Hand-over from the customer visit.

The customer is a start-up delivering meals and groceries in older housing blocks, many without a lift. Couriers lose most of their time on the stairs. They want a wheeled delivery robot that drives itself along the pavement and climbs the stairs to the flat door. They will take 20 a year. The first few go straight to paying users, and we expect changes after that.

What it must do:
- Carry 15 kg, typically an insulated bag 280 wide, 350 deep and 260 mm high. Soup must arrive upright, so keep the load within 10 degrees of level on stairs.
- Climb straight stairs up to 180 mm rise on 260 mm going, and shallower ones of 150 on 300. Most are dry. They would like wet outdoor steps too.
- Take 120 mm kerbs, sometimes one wheel at a time.
- Drive at 1.3 m/s on pavement and work 8 hours on a charge.
- Turn round in a lobby 1.0 m wide. In a lift it may be at most 750 mm long and 650 mm wide.
- Offer the bag to the customer with at least 200 mm of it clear of the body, and keep it locked up until then.
- Stay put on the stairs if power fails. One person must then be able to push it away on the flat.
- Show a light at least 1.2 m up, so that drivers notice it.
- Weigh no more than 75 kg empty, the limit of their van hoist.
- Work outdoors in rain. Keep the battery under 60 V DC, so their own technicians may service it.

Cost aim: 16,000 euros each for parts and labour.

The maker is a sheet-metal and machining shop. It will not pay for injection moulds while the design may still change, and it has two fitters for assembly.

The designer's answer:

**What the stairs ask**

The steepest flight is 180 on 260, a slope of 35 degrees. I budget 60 kg empty, so 75 kg loaded, but I size drives and brakes for 83 kg in case the mass grows. Holding that on the slope takes 83 × 9.81 × sin 35° × 0.15 m = 70 N·m over all wheels of 300 mm diameter, or about 17.5 N·m each.

A six-wheeled rocker would be the familiar answer. Three 300 mm wheels in line are already 900 mm long, and the lift allows 750. Larger rigid wheels, with the axle well above a 180 mm nosing, fail the same way: two of 450 mm also need 900. So I take four 300 mm wheels. Their axles lie below the nosing, and the rims must therefore dent and wrap round it.

**One wheelbase is not enough**

At a wheelbase of 360 mm the robot is 664 mm long, from the lights on the shut doors to the rear tyres, and sweeps a circle of about 860 mm when it turns about its middle. On the stairs that is too short. I estimate the centre of mass 0.4 m up and 170 mm behind the front axle. The slope moves its line of weight back by 0.4 × tan 35° = 280 mm, to 450 mm, which is behind the rear axle. A fixed 600 mm is stable there, with the line of weight at about 510 mm, but sweeps about 1.05 m and will not turn in the lobby.

So the chassis telescopes from 360 to 600 mm. The stroke also does the climbing: the front axle climbs while the rear wheels stand on a tread, then the rear is drawn up. On the steepest stairs that is 480 to 600 and back, 240 mm of travel at 60 mm/s, or 4 s plus pauses.

The rear chassis hangs on two hollow hard-chromed shafts, 20 mm outside and 14 inside, in plain bushes 175 mm apart. On the steepest stairs nearly all 814 N of the 83 kg can rest on the rear axle, 245 mm beyond the last bush, so each shaft carries up to 100 N·m. Its section modulus is 597 mm³, so the stress is 167 MPa, and the shaft's steel grade must be chosen to bear that at every step. An electric cylinder of 1,000 N sits low between them. The whole robot pulls 470 N down the slope, so it has a factor of two before friction. The overhung axle presses hard on the bushes, and what their drag leaves of that factor has to be worked out.

**Wheels and drives**

Each wheel is one rubber moulding with 18 swept spokes 7.5 mm thick and a 6 mm rim, under a bonded 5 mm tread with 72 grooves across it, 2 mm wide and deep. I estimate a 36 mm dent at 400 N on a nosing, and spokes lying solid at 52 mm. That leaves 98 mm from axle to nosing, and toward the step the gear case reaches only about 80. Spokes this soft would let the rim fold sideways in a skid turn, so six two-link knees hold it in its plane.

A gear motor in line with the axle would hang its 80 mm body down to 110 mm above the floor. A spur stage of 30 and 60 teeth lifts the motor 90 mm along a 20 degree lean, and the belly plate clears the floor by 163 mm unloaded. Loaded tyres sag about 15 mm and the brake levers' knobs hang 16 mm lower, which leaves about 132. With the 15:1 gearhead the ratio is 30:1, so 3,000 rpm gives 100 rpm, or 1.57 m/s. The gearhead's 10 N·m, 27 at peak, becomes 18 and 48 at the wheel after losses. Climbing averages 17.5, but with nearly all the weight on the rear wheels they need up to 35 each, so their motors' heat over several floors has to be calculated. A turn on the spot at a friction of 0.9 asks about 16 N·m per wheel on the short wheelbase and 21 on the long one. At 48 N·m the teeth carry 800 N, about 100 MPa at the pinion's root.

Motor, gearhead, spring brake and encoder come as one bought unit, which saves fitters' time. The rear brakes hold 45 N·m at the wheel. The front ones are set to 30, because a hard front brake pitches the robot over. Together they give 150 against the 70 needed. A latching lever under each brake frees it for pushing.

**Keeping the soup upright**

The whole box pivots on two 20 mm pins over the front axle, from -6 to +40 degrees. Levelling only the tray inside would need a much taller box. A 2,000 N cylinder does the lifting. Its lever about the pivot is 102 mm with the box down and 61 mm fully up, so the worst case is 122 N·m. The box and its load, about 35 kg acting 170 mm behind the pivot, need 58 when level. At 28 mm/s the slowest rate is over 15 degrees a second.

**Offering the bag**

The tray rides on two size 12 rails and runs out 270 mm. Fully out, 150 N at its middle loads each front carriage with about 150 N, against a rating of 2.84 kN. A Tr8 × 2 screw gives 150 N at 36 mm/s and holds by itself. The doors have worm gear motors of 1 N·m. Their clutches slip at 2.5 N·m, which is 11 N at the leaf's edge, gentle enough for a hand caught there. A motor bolt locks each leaf.

**What the shop can make of it**

At 20 a year, with no injection moulds, each piece follows the cheapest tool. The chassis is two folded tubs of 3 mm 5052 aluminium with bolted corner bars, which needs no welding jig. The box frame is 2 mm sheet with slotted posts. Gear cases are milled from 6061. Guides and arm blocks are sawn from bar, and links and plates are laser-cut. Axles and gears are 42CrMo4, turned and hardened. Large plain covers are vacuum formed in ASA, with one degree of draft. Doors, wedges and front covers carry bosses and lugs, so they are printed in PA12. Shell and tray are flat sheets bent hot. Tyres and treads need simple pot moulds.

**Power and cables**

A pack of 46.8 V and 20 Ah holds 936 Wh. At an estimated average of 110 W that is 8.5 hours, and fully charged it stands at 54.6 V. Cold and age will take more than the spare half hour, so the pack must grow, and room be found for it. One sleeved 15 mm loop crosses the telescoping joint, lying as a U on the power board's housing. One 6 mm cable goes up to the box close to the pitch axis. At each door only fine cores cross the hinge. The stop button cuts tray, doors and locks at once, and the chassis drives after 0.8 s, in which the wheels ramp down. Lidar, two depth cameras and four ultrasonic sensors are bought.

**Assembly and service**

The four drives are built on the bench and screwed to the tubs from outside. The rear chassis then slides into the guides. Battery, power board, rear cover and front covers follow. The box is built separately, lowered on and pinned, and then the splash guard and the nose go on. Hood, doors and tray come next, and the wheels last. Two screws free the left front cover, over the fuses. For the battery the right front cover and the rear cover come off.

**Check against the brief**

Size is met: 664 mm long with the box level, about 671 with its tail down, and 566 wide over the wheel screws, against 750 and 650. So is turning, at about 860 mm of the lobby's 1,000. Speed is met at 1.5 m/s against 1.3, but only with the wheelbase fully out; on the short one I limit it to 0.6. The bag fits a tray with 320 mm of flat floor, 401 deep and 292 high, and 259 mm of tray stands clear of the body. The tray's back is set 20 mm in from the rear edge. At the edge, it would leave only 188 mm of a bag pushed right back clear, 12 short; set in, it leaves 208. Locking is to be tested, as one 8 mm bolt holds each leaf, at its lower edge only. The lamp's top is at 1.38 m. Voltage is met, at 54.6 V against 60. Holding without power is to be tested: the brakes give 150 against 70 N·m in all, but a front wheel half way up a riser needs about 28 of its 30. So is pushing the robot away with all four levers latched. With so little to spare, the front brakes must hold 45 too, closing late at pavement speed lest the robot pitch over.

To be tested: the 8 hours (with the larger pack), the mass (60 kg is a budget, and 68 would still pass), rain, and the load's level. The pitch range covers the slope, but I lean the box on purpose at the first and last riser to unload the climbing axle.

Climbing the steepest dry stairs is missed, as the robot can topple there, and the shallower ones are to be tested. I estimate a friction of 0.8 is needed and expect 0.9 from the tread. Wet steps are missed. A smooth tread would ride on the film of water, so this one is grooved, but its grip in the wet is to be tested. Until then a grip check before each flight must make the robot refuse; how it measures grip is still to be devised. The grooves take 15% of the tread's face, so the dry test must be made with them too. Going down is untried, and its sequence of strokes and braking must be settled first. With the wheelbase at 480 mm the line of weight also lies at about 480, so the robot can topple backwards: it must climb on a longer one, proved by a tilt test. As the climb already uses the full 600, that takes a longer cylinder and longer arms, which fit only in a longer chassis. The lift's 750 mm, less 671, leaves 79 for it, and even then the robot turns within about 920. The changes I still ask for, above and below, are not in the model that follows, and all of them hold up its release.

The open frame twists on a kerb. With one wheel on a 120 mm kerb at full wheelbase, I estimate about 170 MPa in a tub's side wall beside a gear-case screw, against a yield of 193 MPa. That must be measured before kerbs are promised. The 170 MPa also exceeds the alloy's fatigue strength of about 117, so the screw's load must be spread wider. How wide has to be worked out from that measurement.

Other weak spots are of my own making, and stay open. The stop button is on the tail, out of reach of a customer at the doors, so a second one must go beside them. Its place and wiring have to be worked out: the doors fill the front, and to open the same stop lines it needs two more cores in the box's cable. The gap under the tilting box can pinch fingers, so the box's front lower rim and the wedges under its floor need pressure-sensitive edges that reverse the lift. Their room and their signal to the lift have to be worked out. The deck slot for the lift is open, with only drains and a splash guard below, so it needs a bellows or brush lips that follow the cylinder. If the brakes close without the ramp, the rear wheels can hop, and with the front brakes at 45 N·m the robot can pitch over, so the ramp must be tested with the battery cut off. Where a broken stop line bars the ramp, the front brakes must wait until the rear ones have slowed the robot. How they wait has to be worked out, as each drive now drops its brake at once.

Cost is not worked out, so the 16,000 euros are not shown until parts and hours are priced. Formed and printed covers, folded sheet and complete bought drives serve it.

design.py (build123d, millimetres) builds the pieces and their assembly, and ends with product, the parts list, where each made piece names the folder of its shop programs. Its other words: bodies: what moves as one, the first standing still; joins: how the copies of a body hold; joints: a tree, each at 0 in the pose drawn; stops: copies that meet at the end of a range; loops: pins that close a linkage; couples: gears, screws, belts and cables; rolls: how it runs on the floor; order: each copy with the way it comes from, and how far; show: about six seconds of the product at work; along: threaded on before the wire is fixed; bends: pressed aside as the other moves; carries: the load of its use; yearly: how many are made in a year; spec: the ratings, loads, sizes and flows of such a product; drives: what moves each axis; tools: tool points with their payload; harnesses: wires and cables with their ends, holds and runs, cut to length; tolerances: datums, sizes and fits that matter, by piece. Part 1 of 5:

FILE: design.py
"""Four-wheeled stair-climbing delivery robot with a telescoping chassis and a levelling cargo box."""

from collections import defaultdict
from contextlib import contextmanager
from functools import cache
from math import acos, atan2, cos, degrees, hypot, pi, radians, sin, tan

from build123d import *


# The doors face -y, the left side is +x, and the origin lies on the floor under the front axle.

# Axes
WHEEL_D, WHEEL_W = 300, 40
AXLE_Z = WHEEL_D / 2
WHEELBASE, WHEELBASE_STROKE = 360, 240  # on stairs it strokes at every step, so that one axle climbs while the other stands on a tread
PIVOT_Y, PIVOT_Z = 5, 305
PITCH, PITCH_MAX = -6, 40
HINGE_X, HINGE_Y, DOOR_SWING = 234, -118, 90
TRAY_STROKE = 270
LIFT_FOOT, LIFT_HEAD = (25, 200), (310, 385)  # y, z of the lift cylinder's pins
STRETCH_FRONT, STRETCH_REAR, STRETCH_Z = 88, 399, 191  # the wheelbase cylinder's pin and trunnions

# Screw holes, ISO 273 medium, and ISO 261 coarse pitches
CLEAR = {3: 3.4, 4: 4.5, 5: 5.5, 6: 6.6, 8: 9}
COARSE = {3: 0.5, 4: 0.7, 5: 0.8, 6: 1, 8: 1.25}
TAPPING_PILOT, SINK = 2.3, 2.24  # SINK: the head of ISO 10642, in diameters
INSERT_HOLE, INSERT_D, INSERT_L = 5.6, 6.3, 6  # heat-set insert M4: its knurl melts into the hole
SKIN_HOLE, WASHER_T = 5.5, 0.8  # the hole is oversize for M4, as plastic sheet grows in the sun
LEAD_IN = 0.5
CLINCH, CLINCH_BODY = {4: 5.4, 5: 6.4}, {4: 7.9, 5: 8.7}  # holes and bodies of self-clinching nuts

# Wheel drive: z runs outward along the axle from the tub's wall, y toward the motor
MODULE, PINION_TEETH, GEAR_TEETH, BACKLASH = 2, 30, 60, 0.12
CENTRES = MODULE * (PINION_TEETH + GEAR_TEETH) / 2
DRIVE_LEAN = 20
CASE_R, CASE_TOP_R, CASE_EAR_R = 67, 39, 7
CASE_SPLIT, CASE_ROOM, CASE_FACE, CASE_BOSS = 15, 28, 31, 48
CASE_FLOOR, CASE_BOSS_D, GEAR_ROOM_R, PINION_ROOM_R = 4, 58, 63.5, 34
CASE_MOUNTS = [(-52, 102), (52, 102), (-50, 60), (50, 60)]
PLATE_MOUNTS, CLINCHED_MOUNTS = CASE_MOUNTS[::2], CASE_MOUNTS[1::2]  # on the rear tub's wall: the pairs behind and ahead of the motor
CASE_EARS = [(-41, -58), (41, -58)]
CASE_DOWELS = [(-47, 81), (47, 81)]  # they go on through the tub's wall, and into the saddle
MOUNT_SEAT, MOUNT_COUNTERBORE, DOWEL_L, DOWEL_REACH, WALL_DOWEL = 24, 9.5, 35, 8, 5.1
BEARING_BORE, BEARING_D, BEARING_W, END_PLAY = 25, 47, 12, 0.2  # 6005
BEARING_SEAT = BEARING_D + 0.02  # H7: the outer rings slip in, wet with medium retaining compound; the inner ones are tight on the axle
DOWEL_D, DOWEL_SEAT, DOWEL_SLIP = 5, 4.98, 5.03  # a dowel is tight in one half and slips into the other
SEAL_D, SEAL_W, SEAL_TRACK = 40, 7, BEARING_BORE - 0.06  # DIN 3760; h11, so the bearing passes over the track
GEAR_SEAT, GEAR_Z, GEAR_W = 30, 16, 11
GEAR_HOLE, GEAR_HOLE_R = 25, 37
PINION_HUB_Z, PINION_Z, PINION_W, PINION_HUB_D = 4, 15.5, 12, 26
PINION_RECESS_D, PINION_RECESS_Z, PINION_WASHER_T = 20, 22.5, 2
GEARHEAD_D, GEARHEAD_L, GEARHEAD_PILOT, GEARHEAD_CIRCLE, GEARHEAD_SHAFT = 60, 52, 40, 52, 14
MOTOR_D, MOTOR_L, BRAKE_D, BRAKE_L, ENCODER_D, ENCODER_L = 80, 42, 65, 29, 44, 10
MOTOR_BACK, MOTOR_LEAD_R = GEARHEAD_L + MOTOR_L, 36  # the phases leave by the motor's back, and pass the tub's wall beside the brake
RELEASE_Z, RELEASE_SWING, RELEASE_SLOT_W = -MOTOR_BACK - 9.5, 8, 9  # a brake's hand release, with its lever toward the axle
YOKE_R, YOKE_W, YOKE_PIN, LEVER_D, KNOB_D, KNOB_R = (33.7, 39.5), 8, 4, 5, 14, 86
AXLE_SHOULDER, AXLE_END, AXLE_STUB, HUB_WASHER_T = 50, 96, 20, 4
GEAR_KEY, HUB_KEY, PINION_KEY = (6, 10, 22), (6, 36, 73), (5, 16, 12.8)  # DIN 6885: width, length, middle
KEY_DEPTH = {5: 3, 6: 3.5}

# Wheel, in the drive's coordinates
WHEEL_Z = 67
SPOKES, SPOKE_T, SPOKE_SWEEP, RIM_T, SPOKE_ROOT_R = 18, 7.5, 40, 6, 72
TREAD_T, BOND_LINE = 5, 0.05
TREAD_GROOVES, TREAD_GROOVE = 72, 2  # their number; their width and depth
RIM_R = WHEEL_D / 2 - TREAD_T
TYRE_BOSS = 2.5  # core and bolt bosses stand proud, and keep the links off the spokes
DISC_D, DISC_T, WHEEL_CIRCLE, WHEEL_SPIGOT = 150, 3, 100, 40
KNEE_T, INNER_LINK, OUTER_LINK = 8, (36, 20), (52, 16)  # centres and width
KNEE_PIN_D, KNEE_PIN_HEAD, KNEE_BUSH_D, KNEE_FLANGE, KNEE_PLAY = 12, 1.5, 14, 1, 0.5  # the play allows for the rolled plate's thickness
KNEE_PIN_L, CORE_W = KNEE_T + 2 * KNEE_FLANGE + KNEE_PLAY, WHEEL_W + 2 * TYRE_BOSS
CORE_Z = WHEEL_Z - TYRE_BOSS
STAR_Z = CORE_Z - KNEE_T
STAR_TIP_R, STAR_PILOT, STAR_SCREW_R, RIM_BOLT_R, KNEES = 60, 44, 35, 136, 6
HUB_FLANGE_D, HUB_RECESS_D = 84, 28
HUB_SLEEVE, RIM_PIN_D = 10, 8  # the screws clamp on sleeves and pins through the tyre
RIM_SCREW_L, RIM_THREAD_L, RIM_WASHER_D, RIM_WASHER_T = 12, 14, 15, 1
KNEE_TAIL, RIM_TAIL = (10, 6), (7, 4.2)  # diameter and bore of the pins' riveted ends
TAIL_PRESS, FLARE, PUNCH_DEPTH = 0.03, 1, 1.25

# Chassis frame
TUB_T, TUB_X, TUB_Z, TUB_TOP, END_WALL_X, END_WALL_Y = 3, 167, 170, 312, 140, 62
TUB_FLOOR, REAR_WALL = TUB_Z + TUB_T, WHEELBASE + END_WALL_Y
FRONT_TUB, REAR_TUB = (-42, 248), (262, 396)
FLANGE, FRONT_WALL_TOP, REAR_WALL_TOP = 24, 302, 306
NOSE_TAB, LIP_TAB, LIP_X = (20, 3), (12, 1.5), 147  # width and root radius; the lips lie over the belly plate's front corners
CORNER_BAR, CORNER_Z, CORNER_SIDE_SCREWS, CORNER_END_SCREWS = 16, (186, 300), (222, 282), (200, 292)
BELLY_X, BELLY_Y, SPACER_L = 160, (10, 402), 5
BELLY_Z = TUB_Z - SPACER_L
TUB_LIP, CRANK_WAY = 14, 10  # without power, a hexagon key winds each cylinder through a crank way
LIFT_CRANK, LIFT_CRANK_SLOT = 17, (-10, 40)  # the lift's socket lies this far under its axis; the key swings with it, along a slot
SPINE_X, FRONT_SPINE, REAR_SPINE = 31, (-30, 240), (266, 417)
REAR_SPINE_Y = sum(REAR_SPINE) / 2
SPINE_SCREW_X, WALL_SCREW_X = 43, 152
FRONT_SPINE_SCREWS, REAR_SPINE_SCREWS = (-18, 85, 228), (-50, 50)
ARM_D, ARM_BORE, ARM_X, ARM_Y, ARM_Z = 20, 14, 183, (-88, 418), 298
GUIDE, GUIDE_Y, GUIDE_BORE, GUIDE_SHIM_T = (30, 35), (60, 355), 21, 1
GUIDE_BUSH_D, GUIDE_BUSH_L, GUIDE_BUSHES = 23, 25, (155, 330)
GUIDE_SCREWS, GUIDE_SCREW_Z = (75, 100, 130, 190, 214, 238), 282
ARM_BLOCK_Y, ARM_BLOCK_Z, ARM_BLOCK_SCREWS, ARM_BLOCK_DOWELS, ARM_BLOCK_SINK = (358, ARM_Y[1]), (273, 311), (374, 389), (364, 400), 8
PIN_D, PIVOT_D, PIVOT_BUSH_D, PIVOT_BOSS_R, PIVOT_PLATE_T, PIVOT_FLANGE = 12, 20, 23, 19, 10, 1.5
SADDLE_X, SADDLE_TOP, SADDLE_SLIT, PINCH_Z = TUB_X - TUB_T - PIVOT_PLATE_T, 326, 3, 319
NUT_PLATE_Y, NUT_PLATE_Z, NUT_PLATE_T, NUT_PLATE_R = (ARM_BLOCK_Y[0], 400), (216, 290), 10, 2
MOTOR_WAY, STOP_WAY, STOP_WAY_R = MOTOR_D + 2, (64, 26), 6
BUFFER_Y, BUFFER_T, BUFFER_NOTCH = (108, 231), 4, 12
BATTERY, BATTERY_AT, BATTERY_FOOT = (120, 186, 128), (-99, 191), 12  # 13S4P of 21700 cells in two layers, the BMS behind them
PACK_SIDE, PACK_SOCKET, PACK_SOCKET_D, PACK_SOCKET_DEPTH = BATTERY_AT[0] + BATTERY[0] / 2, (180, 230), 20, 12  # flush, so that the pack lifts out
PACK_PLUG_D, PACK_PLUG_L, PACK_PLUG_NECK, PACK_PLUG_WAY = 26, 34, (24, 20), 34  # neck: how far from the pack, and how long
PACK_CATCH, PACK_CATCH_Z, PACK_KEY = 0.4, (-9, -6), 3  # the plug's catch, and the key that lets it in one way only
BAY_FEET = [(x, y) for x in (-34, 34) for y in (-70, 44)]  # under the battery and under the board's housing
CONTROLLER, CONTROLLER_X, CONTROLLER_Z, CONTROLLER_SCREWS = (76, 55, 20), 98, 210, 60
POWER_BOARD, POWER_BOARD_AT, POWER_BOARD_SCREWS = (110, 156), (98, 191), (100, 146)
WHEEL_PLUGS, PLUG_PEGS = [(42, -60), (42, 44)], [(6, -5.2), (6, 10.9)]  # Mega-Fit headers on the board, and their pegs of 3
HOUSING, HOUSING_SCREWS, HOUSING_Z, POWER_BOARD_Z, HOUSING_SPLIT, HOUSING_TOP = (122, 182), (111, 171), 196, 208, 270, 287
TURRET, TURRET_TOP, HOUSING_WAY, FEED_HOLE = (98, 42), 314.5, 20, 10
BATTERY_WAY_Y, FRONT_WAY_X, FEED_WAY_X = 254, 132, 58
BOARD_T, BOARD_CORNER, STANDOFF_L, STANDOFF_HOLE = 1.6, 3, 12, 4.2
RESISTOR, RESISTOR_BODY_W, RESISTOR_FOOT, RESISTOR_AT, RESISTOR_SCREWS = (65, 47.5, 24), 27, 3.5, (94, 65), (35, 37)
TAIL_LEAD_X, TAIL_WAY = -46, 20
SOCKET_X, SOCKET_Z, SOCKET_D, SOCKET_DEPTH, STOP_DEPTH = 48, 191, 16, 15, 20
LOOP_WAY, LOOP_REAR, CLIP_REACH = (53, 299.5), (298, 296), 14
BUS_D, LOOP_D, FEED_D = 12, 15, 6  # bundles and cable

# Rail: length, width, height, hole pitch; carriage length, width, top, underside, screws along and across, depth of their threads
TRAY_RAIL = dict(length=400, w=12, h=8, pitch=25, car_l=35, car_w=27, top=13, gap=3, screws=(15, 20), thread=3.5)

# Chassis covers. The rear one slides inside the front ones; their widths and the tail's place hold at the skirt
WALL, SKIRT_Z, SEAM, GLUE_LINE = 3, 166, 0.5, 0.1
DRAFT = 1  # nose, rear cover and the box's rear cap come out of hollow forming tools, so their walls lean
LEAN, TRIM_R = tan(radians(DRAFT)), 5  # TRIM_R: the corners of routed cut-outs
COVER_T, COVER_R, COVER_GAP, DOUBLER_T = 2.5, 8, 1, 4
REAR_COVER_X, REAR_SKIRT_Z, REAR_DECK_Z, TAIL_Y, TAIL_R = 205, 170, TUB_TOP + DOUBLER_T + COVER_T, 435, 20
REAR_COVER_Y, REAR_DECK_Y = 26, 44  # where its sides and its deck begin: both stay under the front covers at the longest wheelbase
REAR_SLOT, SLOT_END, SLOT_LIP_Y, SLOT_LIP_W = 31, 323, 96, 4
FRONT_COVER_X, FRONT_DECK_Z = REAR_COVER_X + COVER_GAP + COVER_T, REAR_DECK_Z + COVER_GAP + COVER_T
FRONT_COVER_Y, DECK_Y, FRONT_COVER_END, FRONT_SLOT, DECK_LIP_X = -33, 62, 294, 37, 192
HOOK_Y, HOOK_REACH = (110, 275), 2  # a front cover's skirt hooks under the rear cover's
SIDE_VENTS, SIDE_VENTS_AT, SIDE_VENT_D = (16, 16), (198, 267), 4
WHEEL_VENTS, WHEEL_VENT_D, VENT_WAY_D = [(22, 272), (60, 244), (64, 223)], 7, 12  # beside the front wheel; ways in the rear cover line up with them
NOSE_Y, NOSE_END, NOSE_R, NOSE_RIBS = -98, FRONT_COVER_Y - SEAM, 12, (-100, 0, 100)
NOSE_SCREWS, BOSS_D = [(30, -77), (122, -77)], 12
GUARD_T, GUARD_X, GUARD_END, GUARD_LIFT_WAY, GUARD_FEED_WAY = 2, 137, 72, (27, -4), (75, 4)  # over the front drives
FRONT_COVER_SCREWS = [(SPINE_SCREW_X + 2, 80), (WALL_SCREW_X, 80)]
REAR_COVER_SCREWS = [(SPINE_SCREW_X, REAR_SPINE_Y + dy) for dy in (-42, 42)] + [(WALL_SCREW_X, y) for y in (335, 385)]
TAIL_SCREW, GLIDE_AT, GLIDE_D = (82, 278), (184, 280), 6  # a glide carries each front cover's end on the rear cover
FRONT_CUT_OUT = [(FRONT_COVER_Y, SKIRT_Z), (FRONT_COVER_Y, 232), (30, 232, TRIM_R), (52, 210, TRIM_R), (52, SKIRT_Z)]
REAR_CUT_OUT = [(WHEELBASE + y, z, TRIM_R) for y, z in ((-83, 160), (-78, 255), (-48, 285), (32, 285), (39, 246), (39, 160))]
TAIL_NOTCH = [(x, z, TRIM_R) for x, z in ((-74, 160), (-57, 206), (57, 206), (74, 160))]
TAIL_LIGHT_L, TAIL_LIGHT_Z, STOP_X, STOP_Z = 226, 246, 176, 248

# Box skin
BOX_X, BOX_Z, ROOF_Z, SHOULDER_R = 240, 405, 820, 36
BROW_Y, BOX_FRONT, SHELL_END, BOX_BACK = -113, -104, 404, 453
BROW_Z, BROW_SCREWS, BROW_SCREW_Y = 773, (14, 154), -96
BROW_SPIGOT, BROW_POCKETS, BROW_POCKET_R = 16, [(19, 149), (159, 212)], 8  # the webs between the pockets take the screws
SIDE_SCREWS = [(-65, 432), (360, 432), (-65, 759), (155, 759), (360, 759)]
CAP_T, CAP_Z, CAP_EDGE_R, SILL_Z, SILL_UNDERCUT = 2.9, BOX_Z + 0.3, 5, 462, 16
LAP, LAP_Z = 12, 446  # a strip behind the seam of shell and rear cap
WINDOW_X, WINDOW_Z = 173, (470, 760)
PANEL_X, PANEL_Z, PANEL_RISE, PANEL_T = 203, (452, 779), 12, 2.8
PANEL_SCREWS = [(80, 460), (80, 770)]
PANEL_GROOVES, PANEL_GROOVE = (540, 620, 700), (256, 2, 0.6)  # heights; length, width and depth
SILL_RECESS = (113, 6)  # under the panel's finger notch: half width and depth
PANEL_MAGNETS, MAGNET_D, MAGNET_H, STRIKE_T = [(183, z) for z in (488, 618, 748)], 13, 4.5, 2  # they hold the panel's sides on the gasket
PANEL_Y, TAPE_W, TAPE_T = BOX_BACK + 1.4, 3, 2  # foam tape round panel and camera, squeezed by 30%
LENS_T, LENS_EDGE_R, LENS_GROOVE, LENS_GROOVE_DEPTH = 18, 10, (11, 27), 8
CAMERA, CAMERA_Z, CAMERA_Y, CAMERA_SCREWS, CAMERA_SLOT = (124, 29, 26), 493, 439, 95, (116, 22)
SONAR_X, SONAR_Z, SONAR_Y, SONAR_D, SONAR_L = (169, 203), 436, 446, 14, 18
STRIP_W, STRIP_T, STRIP_LEAD_X = 10, 4, 60
STRIP_PATH = [(-94, 597), (297, 612), (337, 836)]
WEDGE_X = (45, 188)
WEDGE = [(-40, BOX_Z), (-10, 342), (2, 326), (25, 323), (326, BOX_Z - WALL), (326, BOX_Z)]
WEDGE_ROOM_END = 296  # the thin end is solid
WEDGE_SCREWS = [(60, -16), (174, -16), (110, 240)]
LIDAR_Y, PEDESTAL_D, PEDESTAL_TOP, LIDAR_POSTS, LIDAR_SCREWS, LIDAR_PLATE_T = 152, 180, 885, 70, 44, 4
LIDAR_WAY, UPSTAND_H, SEAL_WASHER_T = 26, 4, 1  # the lidar's cable way has an upstand, and each screw a sealing washer above and below the plate
LIDAR_GASKET = (33, 45, 7)  # bore, outside and height of a foam ring that the lidar squeezes onto the pedestal by 29%
MAST_AT, MAST_D, MAST_Z, MAST_TOP, LAMP_Z, LAMP_H = (215, 10), 16, 764, 1308, 1292, 86
MAST_SCREWS, MAST_SCREW_Z = [(198, -8), (198, 28)], 865
MAST_WALL, MAST_HOLE, MAST_WAY, MAST_WAY_Z = 3, 16.5, 7, 781  # the mast goes on through roof and ceiling

# Box frame
SHEET_T, FRAME_END, CEILING_Z, BULKHEAD_Y = 2, 390, 770, 330
FRAME_X, BOX_FLOOR, ATTIC_Z, BAY_Y = BOX_X - WALL, BOX_Z + SHEET_T, CEILING_Z + SHEET_T, BULKHEAD_Y + SHEET_T
POST, POST_X, POST_Y = 20, 223, (BOX_FRONT + 10, 378)
POST_PIN, POST_PIN_AT = 6, (POST_X, POST_Y[0] + 9)  # stands in a door post's slot, and keeps the post from turning
OPENING_X, SILL_TOP, HEAD_Z, FLOOR_FLANGE_Z = 204, 434, 756, 442
BEAM, BEAM_X, BEAM_Y, BEAM_SCREWS = 16, 147, (-96, BULKHEAD_Y), (-10, 90, 215)
BEAM_ENDS, BEAM_THREAD = [(s * BEAM_X, BOX_FLOOR + BEAM / 2) for s in (-1, 1)], 7.5
TRAY_RAIL_Y, TRAY_CARRIAGES = 115, (-67.5, 27.5)
STOP_HEAD = 8.5
TRAY_STOPS = [TRAY_RAIL_Y + s * (TRAY_RAIL["length"] + STOP_HEAD) / 2 for s in (-1, 1)]
CARRIER_Z, CARRIER_T = BOX_FLOOR + BEAM + TRAY_RAIL["top"], 5
LEAD_Z, LEAD_NUT_Y, LEAD_NUT_SCREWS, TRAY_MOTOR_SCREWS = 430, 35, 24, 28
CLEVIS_Y = (206, 328)
CLEVIS_SCREWS = [(x, y) for y in (CLEVIS_Y[0] + 10, CLEVIS_Y[1] - 10) for x in (-15, 15)]
BULKHEAD_FEET, BULKHEAD_HEADS, BULKHEAD_SCREW_Y = (-120, 120), (-170, 0, 170), 318
COMPUTER, COMPUTER_AT, COMPUTER_SCREWS = (130, 110, 52), (-120, 622), (100, 80)
CONVERTER, CONVERTER_AT, CONVERTER_SCREWS = (74, 60, 30), (150, 470), 50
BOX_BOARD, BOX_BOARD_AT, BOX_BOARD_SCREWS = (160, 110), (90, 620), (150, 100)
SPEAKER_AT, AERIAL_AT = (-150, 362), (-130, 250)
FEED_WAY, CAMERA_WAY_X, LOW_WAY_Z = (90, 20), -70, 426
ATTIC_WAYS = [(-80, 362), (90, 362)]
DAM, DAM_X, DAM_Y, BAY_DRAIN, DRAIN_D = 5, 200, 334, (204, 386), 6  # a dam leads water round the ways and the electronics to two drains
FRONT_CAMERA_Y = BOX_FRONT + CAMERA[2]

# Tray, run out
TRAY_X, TRAY_Y, TRAY_TOP, TRAY_R, TRAY_BACK_T = 210, (-372, 53), 736, 50, 4
TRAY_BACK_Y = TRAY_Y[1] - 20  # set in, so that a bag pushed right back still stands 208 clear of the body
TRAY_Z = CARRIER_Z + CARRIER_T
TRAY_SCREWS = [(x, y) for x in (-150, 150) for y in (-305, -190, -18)]

# Door, open, about its hinge: x outward, -y along the leaf
DOOR_W, DOOR_Z, DOOR_IN, DOOR_OUT, LINER_T, LINER_TOP = 232, (428, 808), 4, 32, 2, 784
DOOR_LIGHT, DOOR_LIGHT_Z, DOOR_CAP = (20, 228), 597, 1
DOOR_WAY, LINER_WAY, POST_WAY, POST_WAY_Z, DOOR_RIBS = 26, (-13.5, 625), 6, 520, (530, 660, LINER_TOP - WALL)
LINER_SCREWS = [(y, z) for y in (-45, -180) for z in (452, 715)]
LOCK, LOCK_AT, LOCK_SCREWS, BOLT_D, BOLT_THROW = (32, 18, 50), (19, -208), 22, 8, 10
KEEPER, KEEPER_SCREWS = (80, 45, 10), 60
KEEPER_Z = DOOR_Z[0] - 3 - KEEPER[2] / 2
HINGE_Z, HINGE_H, KNUCKLE_R, HINGE_PIN, HINGE_SCREWS, LUG_H = (468, 700), 30, 6.5, 6, 16, 9
CRANK_L, CRANK_ANGLE, CRANK_T, DOOR_LINK_L, DOOR_LINK_ANGLE, DOOR_LINK_Z = 45, 255, 12, 90, 120, 746
DOOR_MOTOR_SCREWS = [(x, y) for x in (-25, 8) for y in (-9, 9)]
LINK_T, LINK_W, LINK_EYE, LINK_PLAY = 4, 16, 5.1, 0.2
HEEL_L, HEEL_RELIEF = 16, 10.5  # the open door stops on a heel of each hinge block
SENSOR_D, SENSOR_L, SENSOR_GAP, SENSOR_HOLE, SENSOR_NUT, TRAY_SENSOR_X = 8, 22, 1, 8.2, 3, 42
DOOR_SENSOR_R, DOOR_SENSOR_LEAD = 38, 11  # so far past each end of the crank's swing that its edge trips the sensor 2 degrees before

X, Y, Z = Vector(1, 0, 0), Vector(0, 1, 0), Vector(0, 0, 1)
CUT = Mode.SUBTRACT
SIDES = {"left": 1, "right": -1}
BOX = Pos(0, PIVOT_Y, PIVOT_Z) * Rot(PITCH, 0, 0) * Pos(0, -PIVOT_Y, -PIVOT_Z)


# ---------------------------------------------------------------- Places and features

def polar(r, angle, about=(0, 0)):
    return about[0] + r * cos(radians(angle)), about[1] + r * sin(radians(angle))


def ring(r, count, start=0, about=(0, 0)):
    return [polar(r, start + 360 * k / count, about) for k in range(count)]


def corners(size, about=(0, 0)):
    return [(about[0] + i * size[0] / 2, about[1] + j * size[1] / 2) for i in (-1, 1) for j in (-1, 1)]


def pair(apart, about=(0, 0)):
    return [(about[0] + i * apart / 2, about[1]) for i in (-1, 1)]


def heading(a, b):
    return degrees(atan2(b[1] - a[1], b[0] - a[0]))


def frame(origin, z, x=None):
    return Plane(origin=origin, x_dir=x, z_dir=z).location


def point(place, *xyz):
    return (place * Pos(*xyz)).position


def way(place, direction):
    return point(place, *direction) - place.position


def at_x(x):
    """The plane across x; its sketch has y and z."""
    return Plane.YZ.offset(x)


def at_y(y):
    """The plane across y; its sketch has x and z, and it looks toward -y."""
    return Plane.XZ.offset(-y)


def at_z(z):
    return Plane.XY.offset(z)


def on_wall(u, v, axle=0, lean=1):
    """Where a point of a gear case lies on the tub's wall, as y and z."""
    a = radians(DRIVE_LEAN)
    return axle + lean * (v * sin(a) + u * cos(a)), AXLE_Z + v * cos(a) - u * sin(a)


def block(xs, ys, zs, mode=Mode.ADD):
    with Locations((sum(xs) / 2, sum(ys) / 2, sum(zs) / 2)):
        Box(*(abs(b - a) for a, b in (xs, ys, zs)), mode=mode)


def studs(plane, spots, d, length, mode=Mode.ADD):
    with BuildSketch(plane) as sketch:
        with Locations(*spots):
            Circle(d / 2)
    extrude(sketch.sketch, amount=length, dir=plane.z_dir, mode=mode)


def holes(plane, spots, d, depth):
    studs(plane, spots, d, depth, CUT)


def disc(d, z0, z1, mode=Mode.ADD):
    studs(at_z(z0), [(0, 0)], d, z1 - z0, mode)


def outline(points):
    """A polygon; a third number rounds that corner."""
    area = sum(a[0] * b[1] - a[1] * b[0] for a, b in zip(points, [*points[1:], points[0]]))
    with BuildSketch() as sketch:
        Polygon(*[p[:2] for p in (points if area > 0 else points[::-1])], align=None)
        for x, y, *radius in points:
            if radius and radius[0]:
                fillet(sketch.vertices().sort_by_distance((x, y, 0))[0], radius[0])
    return sketch.sketch


def rounded(size, r, about=(0, 0)):
    return Pos(*about) * outline([(i * size[0] / 2, j * size[1] / 2, r) for i, j in ((-1, -1), (1, -1), (1, 1), (-1, 1))])


def slot(length, width, about=(0, 0), angle=0):
    with BuildSketch() as sketch:
        with Locations(about):
            SlotOverall(length, width, rotation=angle)
    return sketch.sketch


def symmetric(half):
    """An outline from the corners of its half at +x."""
    return outline([*half, *[(-x, *rest) for x, *rest in half[::-1]]])


def wrapped(circles):
    """The outline stretched round circles (x, y, r), taken anticlockwise."""
    spans = []
    for a, b in zip(circles, [*circles[1:], circles[0]]):
        spans.append((a, b, heading(a, b) - degrees(acos((a[2] - b[2]) / hypot(b[0] - a[0], b[1] - a[1])))))
    with BuildSketch() as sketch:
        with BuildLine():
            for (a, b, out), (_, _, onward) in zip(spans, [*spans[1:], spans[0]]):
                Line(polar(a[2], out, a), polar(b[2], out, b))
                CenterArc(b[:2], b[2], out, (onward - out) % 360)
        make_face()
    return sketch.sketch


def prism(plane, sketch, length, mode=Mode.ADD):
    extrude(plane * sketch, amount=length, dir=plane.z_dir, mode=mode)


def shifted(points, by, closed=False):
    """The same line of corners, moved to its left."""
    moved = []
    for k, p in enumerate(points):
        before = heading(points[k - 1], p) if k or closed else heading(p, points[1])
        after = heading(p, points[(k + 1) % len(points)]) if k < len(points) - 1 or closed else before
        turn = (after - before + 180) % 360 - 180
        moved.append((*polar(by / cos(radians(turn / 2)), before + turn / 2 + 90, p), turn))
    return moved


def folded(points, t, r=None):
    """The section of a sheet that lies left of a line of corners, bent to an inner radius r (t if left out)."""
    r, near, far = r or t, [], []
    for p, (x, y, turn) in zip(points, shifted(points, t)):
        near.append((*p, 0 if not turn else r + t if turn > 0 else r))
        far.append((x, y, 0 if not turn else r if turn > 0 else r + t))
    return outline(near + far[::-1])


def turned(profile, mode=Mode.ADD):
    """Revolves a list of diameters and heights about z."""
    revolve(Plane.XZ * outline([(d / 2, *rest) for d, *rest in profile]), Axis.Z, mode=mode)


def countersinks(plane, spots, size):
    """Seats for ISO 10642 heads, under the plane."""
    head = SINK * size
    with Locations(*[plane.location * Pos(*p, -head / 4) for p in spots]):
        Cone(0, head / 2, head / 2, mode=CUT)


def mouth(spot, z, d, up=1):
    """The lead-in of a bore."""
    with Locations(frame((*spot, z - up * LEAD_IN / 2), up * Z)):
        Cone(d / 2, d / 2 + LEAD_IN, LEAD_IN, mode=CUT)


def other_hand(piece):
    with BuildPart() as part:
        add(piece)
        mirror(about=Plane.YZ, mode=Mode.REPLACE)
    return part.part


# ---------------------------------------------------------------- Wheel drive

def case_outline():
    ears = [(*p, CASE_EAR_R) for p in (CASE_MOUNTS[1], CASE_MOUNTS[0], *CASE_EARS)]
    big = (0, 0, CASE_R)
    return wrapped([big, ears[0], (0, CENTRES, CASE_TOP_R), ears[1], big, ears[2], big, ears[3]])


def gear_room():
    with BuildSketch() as room:
        Circle(GEAR_ROOM_R)
        with Locations((0, CENTRES)):
            Circle(PINION_ROOM_R)
        fillet(room.vertices().filter_by_position(Axis.Y, 30, 80), 6)
    return room.sketch


def make_inner_case():
    with BuildPart() as case:
        prism(Plane.XY, case_outline(), CASE_SPLIT)
        prism(at_z(CASE_FLOOR), gear_room(), CASE_SPLIT, CUT)
        disc(CASE_BOSS_D, CASE_FLOOR, CASE_SPLIT)
        disc(BEARING_SEAT, CASE_SPLIT - BEARING_W, CASE_SPLIT, CUT)  # seat of a 6005
        disc(SEAL_D, CASE_SPLIT - BEARING_W - 1, CASE_SPLIT, CUT)  # clears the inner ring
        mouth((0, 0), CASE_SPLIT, BEARING_D)
        holes(Plane.XY, [(0, CENTRES)], GEARHEAD_PILOT, CASE_FLOOR)
        holes(Plane.XY, ring(GEARHEAD_CIRCLE / 2, 4, 45, (0, CENTRES)) + CASE_MOUNTS + CASE_EARS, CLEAR[5], CASE_SPLIT)
        holes(Plane.XY, CASE_DOWELS, DOWEL_SEAT, CASE_SPLIT)
    return case.part


def make_outer_case():
    with BuildPart() as case:
        prism(at_z(CASE_SPLIT), case_outline(), CASE_FACE - CASE_SPLIT)
        disc(CASE_BOSS_D, CASE_FACE, CASE_BOSS)
        prism(at_z(CASE_SPLIT), gear_room(), CASE_ROOM - CASE_SPLIT, CUT)
        disc(BEARING_SEAT, CASE_ROOM, CASE_ROOM + BEARING_W + END_PLAY, CUT)  # seat of a 6005, with end play
        disc(SEAL_D, CASE_ROOM, CASE_BOSS, CUT)  # H8 seat of the lip seal
        mouth((0, 0), CASE_ROOM, BEARING_D, -1)
        mouth((0, 0), CASE_BOSS, SEAL_D)
        holes(at_z(CASE_SPLIT), CASE_EARS, 5, CASE_FACE - CASE_SPLIT)
        with Locations(*[(*p, CASE_FACE) for p in CASE_MOUNTS]):
            CounterBoreHole(CLEAR[5] / 2, MOUNT_COUNTERBORE / 2, CASE_FACE - MOUNT_SEAT)
        holes(at_z(CASE_SPLIT), CASE_DOWELS, DOWEL_SLIP, CASE_FACE - CASE_SPLIT)
    return case.part


def teeth(count):
    """An involute spur gear's outline, 20 degrees."""
    pitch = MODULE * count / 2
    base, root, tip = pitch * cos(radians(20)), pitch - 1.25 * MODULE, pitch + MODULE

    def unwound(r):
        return tan(acos(min(base / r, 1))) - acos(min(base / r, 1))

    radii = [root + (tip - root) * k / 5 for k in range(6)]
    flank = [(r, degrees((pi * MODULE / 2 - BACKLASH) / (2 * pitch) + unwound(pitch) - unwound(r))) for r in radii]
    with BuildSketch() as sketch:
        with BuildLine():
            for k in range(count):
                middle = 360 * k / count
                rising, falling = ([polar(r, middle + s * a) for r, a in flank] for s in (-1, 1))
                Spline(*rising)
                Line(rising[-1], falling[-1])
                Spline(*falling[::-1])
                Line(falling[0], polar(root, middle + 360 / count - flank[0][1]))
        make_face()
    return sketch.sketch


def keyway_top(bore, key):
    return bore / 2 + key[0] - KEY_DEPTH[key[0]] + 0.3


def keyway(bore, key, zs):
    block((0, keyway_top(bore, key)), (-key[0] / 2, key[0] / 2), zs, CUT)


def key_plane(shaft, key):
    return Plane(origin=(shaft / 2 - KEY_DEPTH[key[0]], 0, key[2]), x_dir=Z, z_dir=X)


def keyseat(shaft, key):
    prism(key_plane(shaft, key), slot(key[1], key[0]), key[0], CUT)


def make_gear():
    with BuildPart() as gear:
        prism(at_z(GEAR_Z), teeth(GEAR_TEETH), GEAR_W)
        disc(GEAR_SEAT, GEAR_Z, GEAR_Z + GEAR_W, CUT)
        mouth((0, 0), GEAR_Z, GEAR_SEAT, -1)
        keyway(GEAR_SEAT, GEAR_KEY, (GEAR_Z, GEAR_Z + GEAR_W))
        holes(at_z(GEAR_Z), ring(GEAR_HOLE_R, 6, 30), GEAR_HOLE, GEAR_W)
    return gear.part


def make_pinion():
    with BuildPart() as pinion:
        prism(at_z(PINION_Z), teeth(PINION_TEETH), PINION_W)
        disc(PINION_HUB_D, PINION_HUB_Z, PINION_Z)
        disc(GEARHEAD_SHAFT, PINION_HUB_Z, PINION_Z + PINION_W, CUT)
        mouth((0, 0), PINION_HUB_Z, GEARHEAD_SHAFT, -1)
        keyway(GEARHEAD_SHAFT, PINION_KEY, (PINION_HUB_Z, PINION_Z + PINION_W))
        disc(PINION_RECESS_D, PINION_RECESS_Z, PINION_Z + PINION_W, CUT)  # for the screw that draws it onto the shaft's shoulder
    return pinion.part


AXLE_PROFILE = [
    (BEARING_BORE - 1, CASE_SPLIT - BEARING_W), (BEARING_BORE + 0.01, CASE_SPLIT - BEARING_W + LEAD_IN),
    (BEARING_BORE + 0.01, CASE_SPLIT), (32, CASE_SPLIT), (32, GEAR_Z),  # k6 seat, collar
    (GEAR_SEAT + 0.04, GEAR_Z), (GEAR_SEAT + 0.04, CASE_ROOM - LEAD_IN), (GEAR_SEAT - 1, CASE_ROOM),  # press seat
    (BEARING_BORE + 0.01, CASE_ROOM), (BEARING_BORE + 0.01, CASE_ROOM + BEARING_W),  # k6 seat
    (SEAL_TRACK, CASE_ROOM + BEARING_W), (SEAL_TRACK, AXLE_SHOULDER - 1), (BEARING_BORE - 1, AXLE_SHOULDER),
    (AXLE_STUB - 0.03, AXLE_SHOULDER), (AXLE_STUB - 0.03, AXLE_END - 1), (AXLE_STUB - 2, AXLE_END)]
AXLE_THREAD = 22


def make_axle():
    with BuildPart() as axle:
        turned([(0, AXLE_PROFILE[0][1]), *AXLE_PROFILE, (0, AXLE_END)])
        keyseat(GEAR_SEAT, GEAR_KEY)
        keyseat(AXLE_STUB, HUB_KEY)
        disc(8, AXLE_END - AXLE_THREAD, AXLE_END, CUT)
    return axle.part


def make_ring(bore, d, width):
    with BuildPart() as part:
        disc(d, 0, width)
        disc(bore, 0, width, CUT)
    return part.part


def make_key(key):
    with BuildPart() as part:
        prism(Plane.XY, slot(key[1], key[0]), key[0])
    return part.part


def make_gearhead():
    with BuildPart() as head:
        disc(GEARHEAD_D, -GEARHEAD_L, 0)
        disc(GEARHEAD_PILOT - 0.03, 0, 3)
        disc(GEARHEAD_SHAFT + 4.05, -30, 3, CUT)
        holes(Plane.XY, ring(GEARHEAD_CIRCLE / 2, 4, 45), 5, -10)
    return head.part


SHAFT_END, SHAFT_THREAD = PINION_RECESS_Z - 0.5, 12.5  # tapped centre, DIN 332 DS M5


def make_gearhead_shaft():
    with BuildPart() as shaft:
        disc(GEARHEAD_SHAFT + 4, -30, PINION_HUB_Z)
        disc(GEARHEAD_SHAFT - 0.02, PINION_HUB_Z, SHAFT_END)
        chamfer(shaft.edges().sort_by(Axis.Z)[-1], LEAD_IN)
        keyseat(GEARHEAD_SHAFT, PINION_KEY)
        disc(5, SHAFT_END - SHAFT_THREAD, SHAFT_END, CUT)
    return shaft.part


def make_can(d, length):
    """A motor, brake or encoder housing, below z = 0."""
    with BuildPart() as can:
        disc(d, -length, 0)
        chamfer(can.edges().filter_by(GeomType.CIRCLE), 1.5)
    return can.part


def make_wheel_brake():
    with BuildPart() as brake:
        add(make_can(BRAKE_D, BRAKE_L))
        for s in SIDES.values():
            holes(at_x(s * BRAKE_D / 2), [(0, RELEASE_Z + MOTOR_BACK)], YOKE_PIN + 0.1, -s * YOKE_PIN)
    return brake.part


def make_release_yoke():
    """It rocks about x, lifts the brake's armature, and stays past centre; the lever points along -y."""
    inner, outer = YOKE_R
    with BuildPart() as yoke:
        disc(2 * outer, -YOKE_W / 2, YOKE_W / 2)
        disc(2 * inner, -YOKE_W / 2, YOKE_W / 2, CUT)
        split(bisect_by=at_y(YOKE_W / 2))
        for s in SIDES.values():
            studs(at_x(s * (BRAKE_D / 2 - YOKE_PIN + 0.1)), [(0, 0)], YOKE_PIN, s * YOKE_W)
        holes(at_y(-BRAKE_D / 2), [(0, 0)], LEVER_D, YOKE_W)
    return yoke.part


LEVER_FOOT = YOKE_R[0] + 0.3


def make_release_lever():
    with BuildPart() as lever:
        disc(LEVER_D, LEVER_FOOT, KNOB_R)
        with Locations((0, 0, KNOB_R)):
            Sphere(KNOB_D / 2)
    return lever.part


# ---------------------------------------------------------------- Flexible wheel

def make_tread():
    """A soft band bonded round the rim. Its grooves, for wet steps, run along the axle, so that they draw from the mould. On dry stone and concrete a friction of about 0.9 is expected, still to be tested with the grooves; the stairs ask about 0.8."""
    with BuildPart() as tread:
        with BuildSketch():
            Circle(WHEEL_D / 2)
            Circle(RIM_R + BOND_LINE, mode=CUT)
            with PolarLocations(WHEEL_D / 2, TREAD_GROOVES, 180 / TREAD_GROOVES):
                Rectangle(2 * TREAD_GROOVE, TREAD_GROOVE, mode=CUT)
        extrude(amount=WHEEL_W / 2, both=True)
    return tread.part


def make_tyre():
    """One moulding: cored centre, swept spokes, and a rim thin enough to wrap a nosing.

    At 95 Shore A it sags 15 mm under 200 N on the flat. On a nosing the spokes lie down on each other and stiffen: 25 mm at 260 N,
    36 mm at 400 N, the most of a loaded climb, and 50 mm at 750 N. At 52 mm two spokes lie solid between rim and core, as the bump stop.
    """
    rim = RIM_R - RIM_T
    with BuildSketch() as spoke:
        with BuildLine():
            arc = ThreePointArc(polar(SPOKE_ROOT_R - 3, -SPOKE_SWEEP), polar(108, -0.64 * SPOKE_SWEEP), polar(rim + 3, 3))
        SlotArc(arc, SPOKE_T)
    with BuildPart() as tyre:
        with BuildSketch():
            Circle(RIM_R)
            Circle(rim, mode=CUT)
            with PolarLocations(0, SPOKES):
                add(spoke.sketch)
        extrude(amount=WHEEL_W / 2, both=True)
        with BuildSketch():
            Circle(SPOKE_ROOT_R)
            Circle(SPOKE_ROOT_R - 8, mode=CUT)
            with PolarLocations(45, 6):
                Rectangle(44, 6)
            with PolarLocations(WHEEL_CIRCLE / 2, 6):
                Circle(9)
            Circle(WHEEL_SPIGOT / 2 + 6)
            with PolarLocations(RIM_BOLT_R, KNEES):
                Circle(RIM_WASHER_D / 2)
        extrude(amount=CORE_W / 2, both=True)
        side = at_z(-CORE_W / 2)
        holes(side, [(0, 0)], WHEEL_SPIGOT - 1, CORE_W)  # stretched onto the hub
        holes(side, ring(WHEEL_CIRCLE / 2, 6), HUB_SLEEVE - 0.3, CORE_W)
        holes(side, ring(RIM_BOLT_R, KNEES), RIM_PIN_D + KNEE_PLAY, CORE_W)  # these pins turn with the knees
    return tyre.part


HUB_END = CORE_Z + CORE_W
HUB_PROFILE = [
    (HUB_FLANGE_D - 1, AXLE_SHOULDER), (HUB_FLANGE_D, AXLE_SHOULDER + LEAD_IN), (HUB_FLANGE_D, STAR_Z),
    (STAR_PILOT - 0.3, STAR_Z), (STAR_PILOT - 0.3, CORE_Z - 1), (STAR_PILOT - 2, CORE_Z),
    (WHEEL_SPIGOT, CORE_Z), (WHEEL_SPIGOT, HUB_END - 1), (WHEEL_SPIGOT - 2, HUB_END)]
STAR_SCREWS = ring(STAR_SCREW_R, 6, 30)


def make_hub():
    with BuildPart() as hub:
        turned([(AXLE_STUB, AXLE_SHOULDER), *HUB_PROFILE, (AXLE_STUB, HUB_END)])
        disc(HUB_RECESS_D, AXLE_END + 1, HUB_END, CUT)
        mouth((0, 0), AXLE_SHOULDER, AXLE_STUB, -1)
        keyway(AXLE_STUB, HUB_KEY, (AXLE_SHOULDER, HUB_END))
        holes(at_z(AXLE_SHOULDER), STAR_SCREWS, CLEAR[5], STAR_Z - AXLE_SHOULDER)
    return hub.part


def make_wheel_disc():
    with BuildPart() as plate:
        disc(DISC_D, 0, DISC_T)
        holes(Plane.XY, ring(WHEEL_CIRCLE / 2, 6), CLEAR[6], DISC_T)
    return plate.part


def rivet_holes(plane, spots, d):
    with Locations(*[plane.location * Pos(*p) for p in spots]):
        CounterSinkHole(d / 2, d / 2 + FLARE, KNEE_T, 90)


def make_star_plate():
    with BuildPart() as star:
        with BuildSketch() as sketch:
            Circle(HUB_FLANGE_D / 2)
            with PolarLocations(0, KNEES):
                add(wrapped([(0, 0, 26), (STAR_TIP_R, 0, 9)]))
            fillet(sketch.vertices().sort_by_distance((0, 0, 0))[:2 * KNEES], 4)
        extrude(amount=KNEE_T)
        disc(STAR_PILOT, 0, KNEE_T, CUT)
        holes(Plane.XY, STAR_SCREWS, 5, KNEE_T)
        holes(Plane.XY, ring(WHEEL_CIRCLE / 2, 6), 6, KNEE_T)
        rivet_holes(at_z(KNEE_T), ring(STAR_TIP_R, KNEES), KNEE_TAIL[0])
    return star.part


def make_link(length, width, t, eyes):
    with BuildPart() as link:
        prism(Plane.XY, slot(length + width, width, (length / 2, 0)), t)
        for x, d in zip((0, length), eyes):
            holes(Plane.XY, [(x, 0)], d, t)
    return link.part


def make_knee_link():
    return make_link(*INNER_LINK, KNEE_T, (KNEE_BUSH_D, KNEE_BUSH_D))


def make_rim_link():
    with BuildPart() as link:
        add(make_link(*OUTER_LINK, KNEE_T, ()))
        rivet_holes(at_z(KNEE_T), [(0, 0)], KNEE_TAIL[0])
        rivet_holes(Plane.YX, [(0, OUTER_LINK[0])], RIM_TAIL[0])
    return link.part


KNEE_PIN_PROFILE = [(17, -KNEE_PIN_HEAD), (18, LEAD_IN - KNEE_PIN_HEAD), (18, 0),
                    (KNEE_PIN_D, 0), (KNEE_PIN_D, KNEE_PIN_L - 0.2), (KNEE_PIN_D - 0.4, KNEE_PIN_L)]
RIM_PIN_PROFILE = [(RIM_PIN_D - 0.6, 0), (RIM_PIN_D, 0.3), (RIM_PIN_D, CORE_W)]


def rivet_tail(shoulder, d, bore, flared):
    """A hollow pin's end, which is pressed through its plate and then flared into the countersink by a conical punch."""
    end, d = shoulder + KNEE_T, d + TAIL_PRESS
    if flared:
        return [(d, shoulder), (d, end - FLARE), (d + 2 * FLARE, end), (bore + 2 * PUNCH_DEPTH, end), (bore, end - PUNCH_DEPTH)]
    return [(d, shoulder), (d, end - 0.2), (d - 0.4, end), (bore, end)]


def make_knee_pin(flared=True):
    with BuildPart() as pin:
        turned([(KNEE_TAIL[1], -KNEE_PIN_HEAD), *KNEE_PIN_PROFILE, *rivet_tail(KNEE_PIN_L, *KNEE_TAIL, flared)])
    return pin.part


def make_rim_pin(flared=True):
    with BuildPart() as pin:
        turned([(RIM_TAIL[1], 0), *RIM_PIN_PROFILE, *rivet_tail(CORE_W, *RIM_TAIL, flared)])
        disc(5, 0, RIM_THREAD_L, CUT)
    return pin.part


# ---------------------------------------------------------------- Chassis frame

def rail_holes(rail, middle=0):
    count = int((rail["length"] - 14) // rail["pitch"]) + 1
    return [middle + (k - (count - 1) / 2) * rail["pitch"] for k in range(count)]

def both_sides(spots):
    return [(s * x, y) for s in (1, -1) for x, y in spots]


CORNER_X, CORNER_Y = TUB_X - TUB_T - CORNER_BAR / 2, END_WALL_Y - TUB_T - CORNER_BAR / 2
CORNER_END_HOLES = both_sides([(CORNER_X, z) for z in CORNER_END_SCREWS])


def make_corner_bar():
    """Ties a side wall to an end wall, which then takes the moment of the overhung wheel."""
    with BuildPart() as bar:
        block(*[(-CORNER_BAR / 2, CORNER_BAR / 2)] * 2, CORNER_Z)
        holes(at_x(-CORNER_BAR / 2), [(0, z) for z in CORNER_SIDE_SCREWS], 5, CORNER_BAR)
        holes(at_y(CORNER_BAR / 2), [(0, z) for z in CORNER_END_SCREWS], 5, CORNER_BAR)
    return bar.part


def end_wall_ears(y, top):
    """Flush with the wall's top edge, which flexes as the frame twists."""
    x = TUB_X - TUB_T - SEAM
    block((-x, x), (y, y + TUB_T), (CORNER_Z[0], top))
    holes(at_y(y), CORNER_END_HOLES, CLEAR[5], -TUB_T)


def folded_tabs(tub, middles, tab, line, root):
    """Narrow tabs on both sides, rounded where they leave the sheet's edge; root is that edge's y and z."""
    width, r = tab
    for x in [s * middle for s in SIDES.values() for middle in middles]:
        prism(at_x(x - width / 2), folded(line, TUB_T), width)
        fillet([tub.edges().sort_by(lambda e: (e.center() - (x + s * width / 2, *root)).length)[0] for s in SIDES.values()], r)


def release_slots(face, z, t, axle, lean):
    """Ways for the levers of two brakes through a sheet whose underside is at z."""
    slant, swing = radians(DRIVE_LEAN), tan(radians(RELEASE_SWING))
    throw = (CENTRES - (z - AXLE_Z) / cos(slant)) * swing
    for spot in both_sides([(TUB_X + RELEASE_Z + throw / 2, axle + lean * (z + t / 2 - AXLE_Z) * tan(slant))]):
        prism(face, slot(throw + RELEASE_SLOT_W, RELEASE_SLOT_W, spot), t, CUT)


def lift_crank_slot(face, t):
    front, back = LIFT_CRANK_SLOT
    prism(face, slot(back - front, CRANK_WAY, (0, (front + back) / 2), 90), t, CUT)


def tub_sides(ys, flange_ys, axle, lean):
    """Floor and side walls, with the top flanges, the ears for the corner bars and the seats of two drives."""
    walls = [(-TUB_X, TUB_TOP), (-TUB_X, TUB_Z), (TUB_X, TUB_Z), (TUB_X, TUB_TOP)]
    prism(at_y(ys[1]), folded(walls, TUB_T), ys[1] - ys[0])
    block((-TUB_X, TUB_X), (flange_ys[0] - 4, flange_ys[1] + 4), (TUB_TOP - 8, TUB_TOP), CUT)  # bend reliefs
    flange = [(TUB_X, TUB_TOP - 10), (TUB_X, TUB_TOP), (TUB_X - FLANGE, TUB_TOP)]
    for line in (flange, [(-x, z) for x, z in flange[::-1]]):
        prism(at_y(flange_ys[1]), folded(line, TUB_T), flange_ys[1] - flange_ys[0])
    for s in SIDES.values():
        block((s * TUB_X, s * (TUB_X - TUB_T)), (axle, axle - lean * (END_WALL_Y - TUB_T - SEAM)), CORNER_Z)
    holes(at_x(-TUB_X), [(axle - lean * CORNER_Y, z) for z in CORNER_SIDE_SCREWS], CLEAR[5], 2 * TUB_X)
    holes(at_x(-TUB_X), [on_wall(0, CENTRES, axle, lean)], MOTOR_WAY, 2 * TUB_X)
    holes(at_x(-TUB_X), [on_wall(*p, axle, lean) for p in CASE_MOUNTS], CLEAR[5], 2 * TUB_X)
    holes(at_x(-TUB_X), [on_wall(*p, axle, lean) for p in CASE_DOWELS], WALL_DOWEL, 2 * TUB_X)


CONTROLLER_HOLES = both_sides(pair(CONTROLLER_SCREWS, (CONTROLLER_X, CONTROLLER_Z)))
REAR_SPINE_HOLES = both_sides([(SPINE_SCREW_X, REAR_SPINE_Y + y) for y in REAR_SPINE_SCREWS])


def bay_feet(at):
    return [(at[0] + x, at[1] + y) for x, y in BAY_FEET]


def rear_mounts(mounts):
    return [on_wall(*p, WHEELBASE, -1) for p in mounts]


def make_front_tub():
    """Tabs carry the nose, and lips lead the belly plate under the floor. Both are narrow, so that wall and floor flex evenly"""
    wall, seat, lip = -END_WALL_Y, TUB_TOP - TUB_T, FRONT_TUB[1] + 2 * TUB_T + 2
    nose_tab = [(wall - FLANGE, seat), (wall, seat), (wall, FRONT_WALL_TOP)]
    lip_tab = [(FRONT_TUB[1], TUB_Z), (lip, TUB_Z), (lip, TUB_Z + TUB_LIP)]
    with BuildPart() as tub:
        tub_sides(FRONT_TUB, (66, 94), 0, 1)
        prism(at_x(-END_WALL_X), folded([(wall, FRONT_WALL_TOP), (wall, TUB_Z), (0, TUB_Z)], TUB_T), 2 * END_WALL_X)
        end_wall_ears(wall, FRONT_WALL_TOP)
        folded_tabs(tub, [x for x, _ in NOSE_SCREWS], NOSE_TAB, nose_tab, (wall + TUB_T / 2, FRONT_WALL_TOP))
        folded_tabs(tub, [LIP_X], LIP_TAB, lip_tab, (FRONT_TUB[1], TUB_Z + TUB_T / 2))
        holes(at_x(-TUB_X), [(y, GUIDE_SCREW_Z) for y in GUIDE_SCREWS], CLEAR[6], 2 * TUB_X)
        prism(at_x(-TUB_X), slot(2 * PIVOT_D + 5, PIVOT_D + 5, (PIVOT_Y, PIVOT_Z + PIVOT_D / 2), 90), 2 * TUB_X, CUT)
        holes(at_y(-END_WALL_Y), CONTROLLER_HOLES, CLEAR[4], -TUB_T)
        holes(at_z(TUB_TOP), both_sides(NOSE_SCREWS + FRONT_COVER_SCREWS[1:]), CLINCH[4], -TUB_T)
        floor = at_z(TUB_Z)
        holes(floor, both_sides([(SPINE_SCREW_X, y) for y in FRONT_SPINE_SCREWS]) + bay_feet(BATTERY_AT), CLEAR[5], TUB_T)
        holes(floor, bay_feet(POWER_BOARD_AT), CLEAR[3], TUB_T)
        holes(floor, corners(RESISTOR_SCREWS, RESISTOR_AT), CLINCH[4], TUB_T)
        holes(floor, [(0, y) for y in (-35, 76, 230)], CRANK_WAY, TUB_T)  # drains under the slot
        lift_crank_slot(floor, TUB_T)
        release_slots(floor, TUB_Z, TUB_T, 0, 1)
    return tub.part


def make_rear_tub():
    back = REAR_WALL
    with BuildPart() as tub:
        tub_sides(REAR_TUB, (286, REAR_TUB[1]), WHEELBASE, -1)
        prism(at_x(-END_WALL_X), folded([(REAR_TUB[0], TUB_Z), (back, TUB_Z), (back, REAR_WALL_TOP)], TUB_T), 2 * END_WALL_X)
        end_wall_ears(back - TUB_T, REAR_WALL_TOP)
        prism(at_x(TUB_X), rounded(STOP_WAY, STOP_WAY_R, (back, STOP_Z)), -TUB_T, CUT)  # for the stop button's lead and plug
        holes(at_x(-TUB_X), rear_mounts(CLINCHED_MOUNTS), CLINCH[5], 2 * TUB_X)
        holes(at_x(-TUB_X), [(y, GUIDE_SCREW_Z) for y in ARM_BLOCK_SCREWS], CLEAR[5], 2 * TUB_X)
        holes(at_x(-TUB_X), [(y, GUIDE_SCREW_Z) for y in ARM_BLOCK_DOWELS], WALL_DOWEL, 2 * TUB_X)
        holes(at_y(back), [(0, STRETCH_Z)], CRANK_WAY, TUB_T)
        holes(at_x(TUB_X), [(LOOP_REAR[0], LOOP_REAR[1] - CLIP_REACH)], 3, -TUB_T)
        holes(at_y(back), CONTROLLER_HOLES, CLEAR[4], TUB_T)
        holes(at_y(back), both_sides([TAIL_SCREW]), CLINCH[4], TUB_T)
        holes(at_y(back), both_sides([(SOCKET_X, SOCKET_Z)]), SOCKET_D + 0.2, TUB_T)
        holes(at_y(back), [(TAIL_LEAD_X, TAIL_LIGHT_Z)], TAIL_WAY, TUB_T)
        holes(at_z(TUB_TOP), both_sides(REAR_COVER_SCREWS[2:]), CLINCH[4], -TUB_T)
        holes(at_z(TUB_Z), REAR_SPINE_HOLES, CLEAR[5], TUB_T)
        holes(at_z(TUB_Z), [(0, 300), (0, 400)], 10, TUB_T)  # drains under the slot
        release_slots(at_z(TUB_Z), TUB_Z, TUB_T, WHEELBASE, -1)
    return tub.part


def make_belly_plate():
    """Slides under the front tub, and closes the gap that the long wheelbase opens."""
    with BuildPart() as plate:
        prism(Plane.XY, rounded((2 * BELLY_X, BELLY_Y[1] - BELLY_Y[0]), 20, (0, sum(BELLY_Y) / 2)), SHEET_T)
        holes(Plane.XY, REAR_SPINE_HOLES, CLEAR[5], SHEET_T)
        holes(Plane.XY, bay_feet(BATTERY_AT), 11, SHEET_T)  # to the battery's screws
        lift_crank_slot(Plane.XY, SHEET_T)
        release_slots(Plane.XY, BELLY_Z - SHEET_T, SHEET_T, WHEELBASE, -1)
    return plate.part


def spine_wall(ys, flange_ys):
    inner, edge = SPINE_X - TUB_T, SPINE_X - TUB_T + FLANGE + 1
    foot = [(inner, TUB_FLOOR), (edge, TUB_FLOOR)]
    prism(at_y(ys[1]), folded([(inner, TUB_TOP - 10), *foot], TUB_T), ys[1] - ys[0])
    prism(at_y(flange_ys[1]), folded([(edge, TUB_TOP), (inner, TUB_TOP), *foot], TUB_T), flange_ys[1] - flange_ys[0])


@cache
def make_left_spine():
    with BuildPart() as spine:
        spine_wall(FRONT_SPINE, (68, 94))  # a short top flange lets the battery lift out
        web = at_x(SPINE_X)
        prism(web, rounded((110, 90), 12, (FRONT_SPINE[0], TUB_TOP - 10)), -TUB_T, CUT)  # cable way
        holes(web, [LIFT_FOOT, (STRETCH_FRONT, STRETCH_Z)], PIN_D, -TUB_T)
        holes(at_z(TUB_FLOOR), [(SPINE_SCREW_X, y) for y in FRONT_SPINE_SCREWS], CLINCH[5], TUB_T)
        holes(at_z(TUB_TOP), FRONT_COVER_SCREWS[:1], CLINCH[4], -TUB_T)
    return spine.part


def make_right_spine():
    with BuildPart() as spine:
        add(other_hand(make_left_spine()))
        holes(at_x(-SPINE_X), [PACK_SOCKET], PACK_PLUG_WAY, TUB_T)
    return spine.part


def make_rear_spine():
    """Alike at both ends, so that one piece serves both sides."""
    half, pin = REAR_SPINE[1] - REAR_SPINE_Y, STRETCH_REAR - REAR_SPINE_Y
    with BuildPart() as spine:
        spine_wall((-half, half), (-52, 52))
        for s in (-1, 1):
            block((0, SPINE_X), (s * 52, s * half), (240, TUB_TOP), CUT)  # cable way
        holes(at_x(SPINE_X), pair(2 * pin, (0, STRETCH_Z)), PIN_D, -TUB_T)
        holes(at_z(TUB_FLOOR), [(SPINE_SCREW_X, y) for y in REAR_SPINE_SCREWS], CLINCH[5], TUB_T)
        holes(at_z(TUB_TOP), [(x, y - REAR_SPINE_Y) for x, y in REAR_COVER_SCREWS[:2]], CLINCH[4], -TUB_T)
    return spine.part


# The rear chassis hangs on two round arms, which slide in bushes 175 apart and don't mind the lean of a folded wall.
# The shim under each guide, 0.5 to 2 thick, is chosen so that the arms run free
GUIDE_Z = (TUB_TOP - GUIDE[1], TUB_TOP)
ARM_BLOCK_HOLES = [(y, GUIDE_SCREW_Z) for y in (*ARM_BLOCK_SCREWS, WHEELBASE + CORNER_Y)]
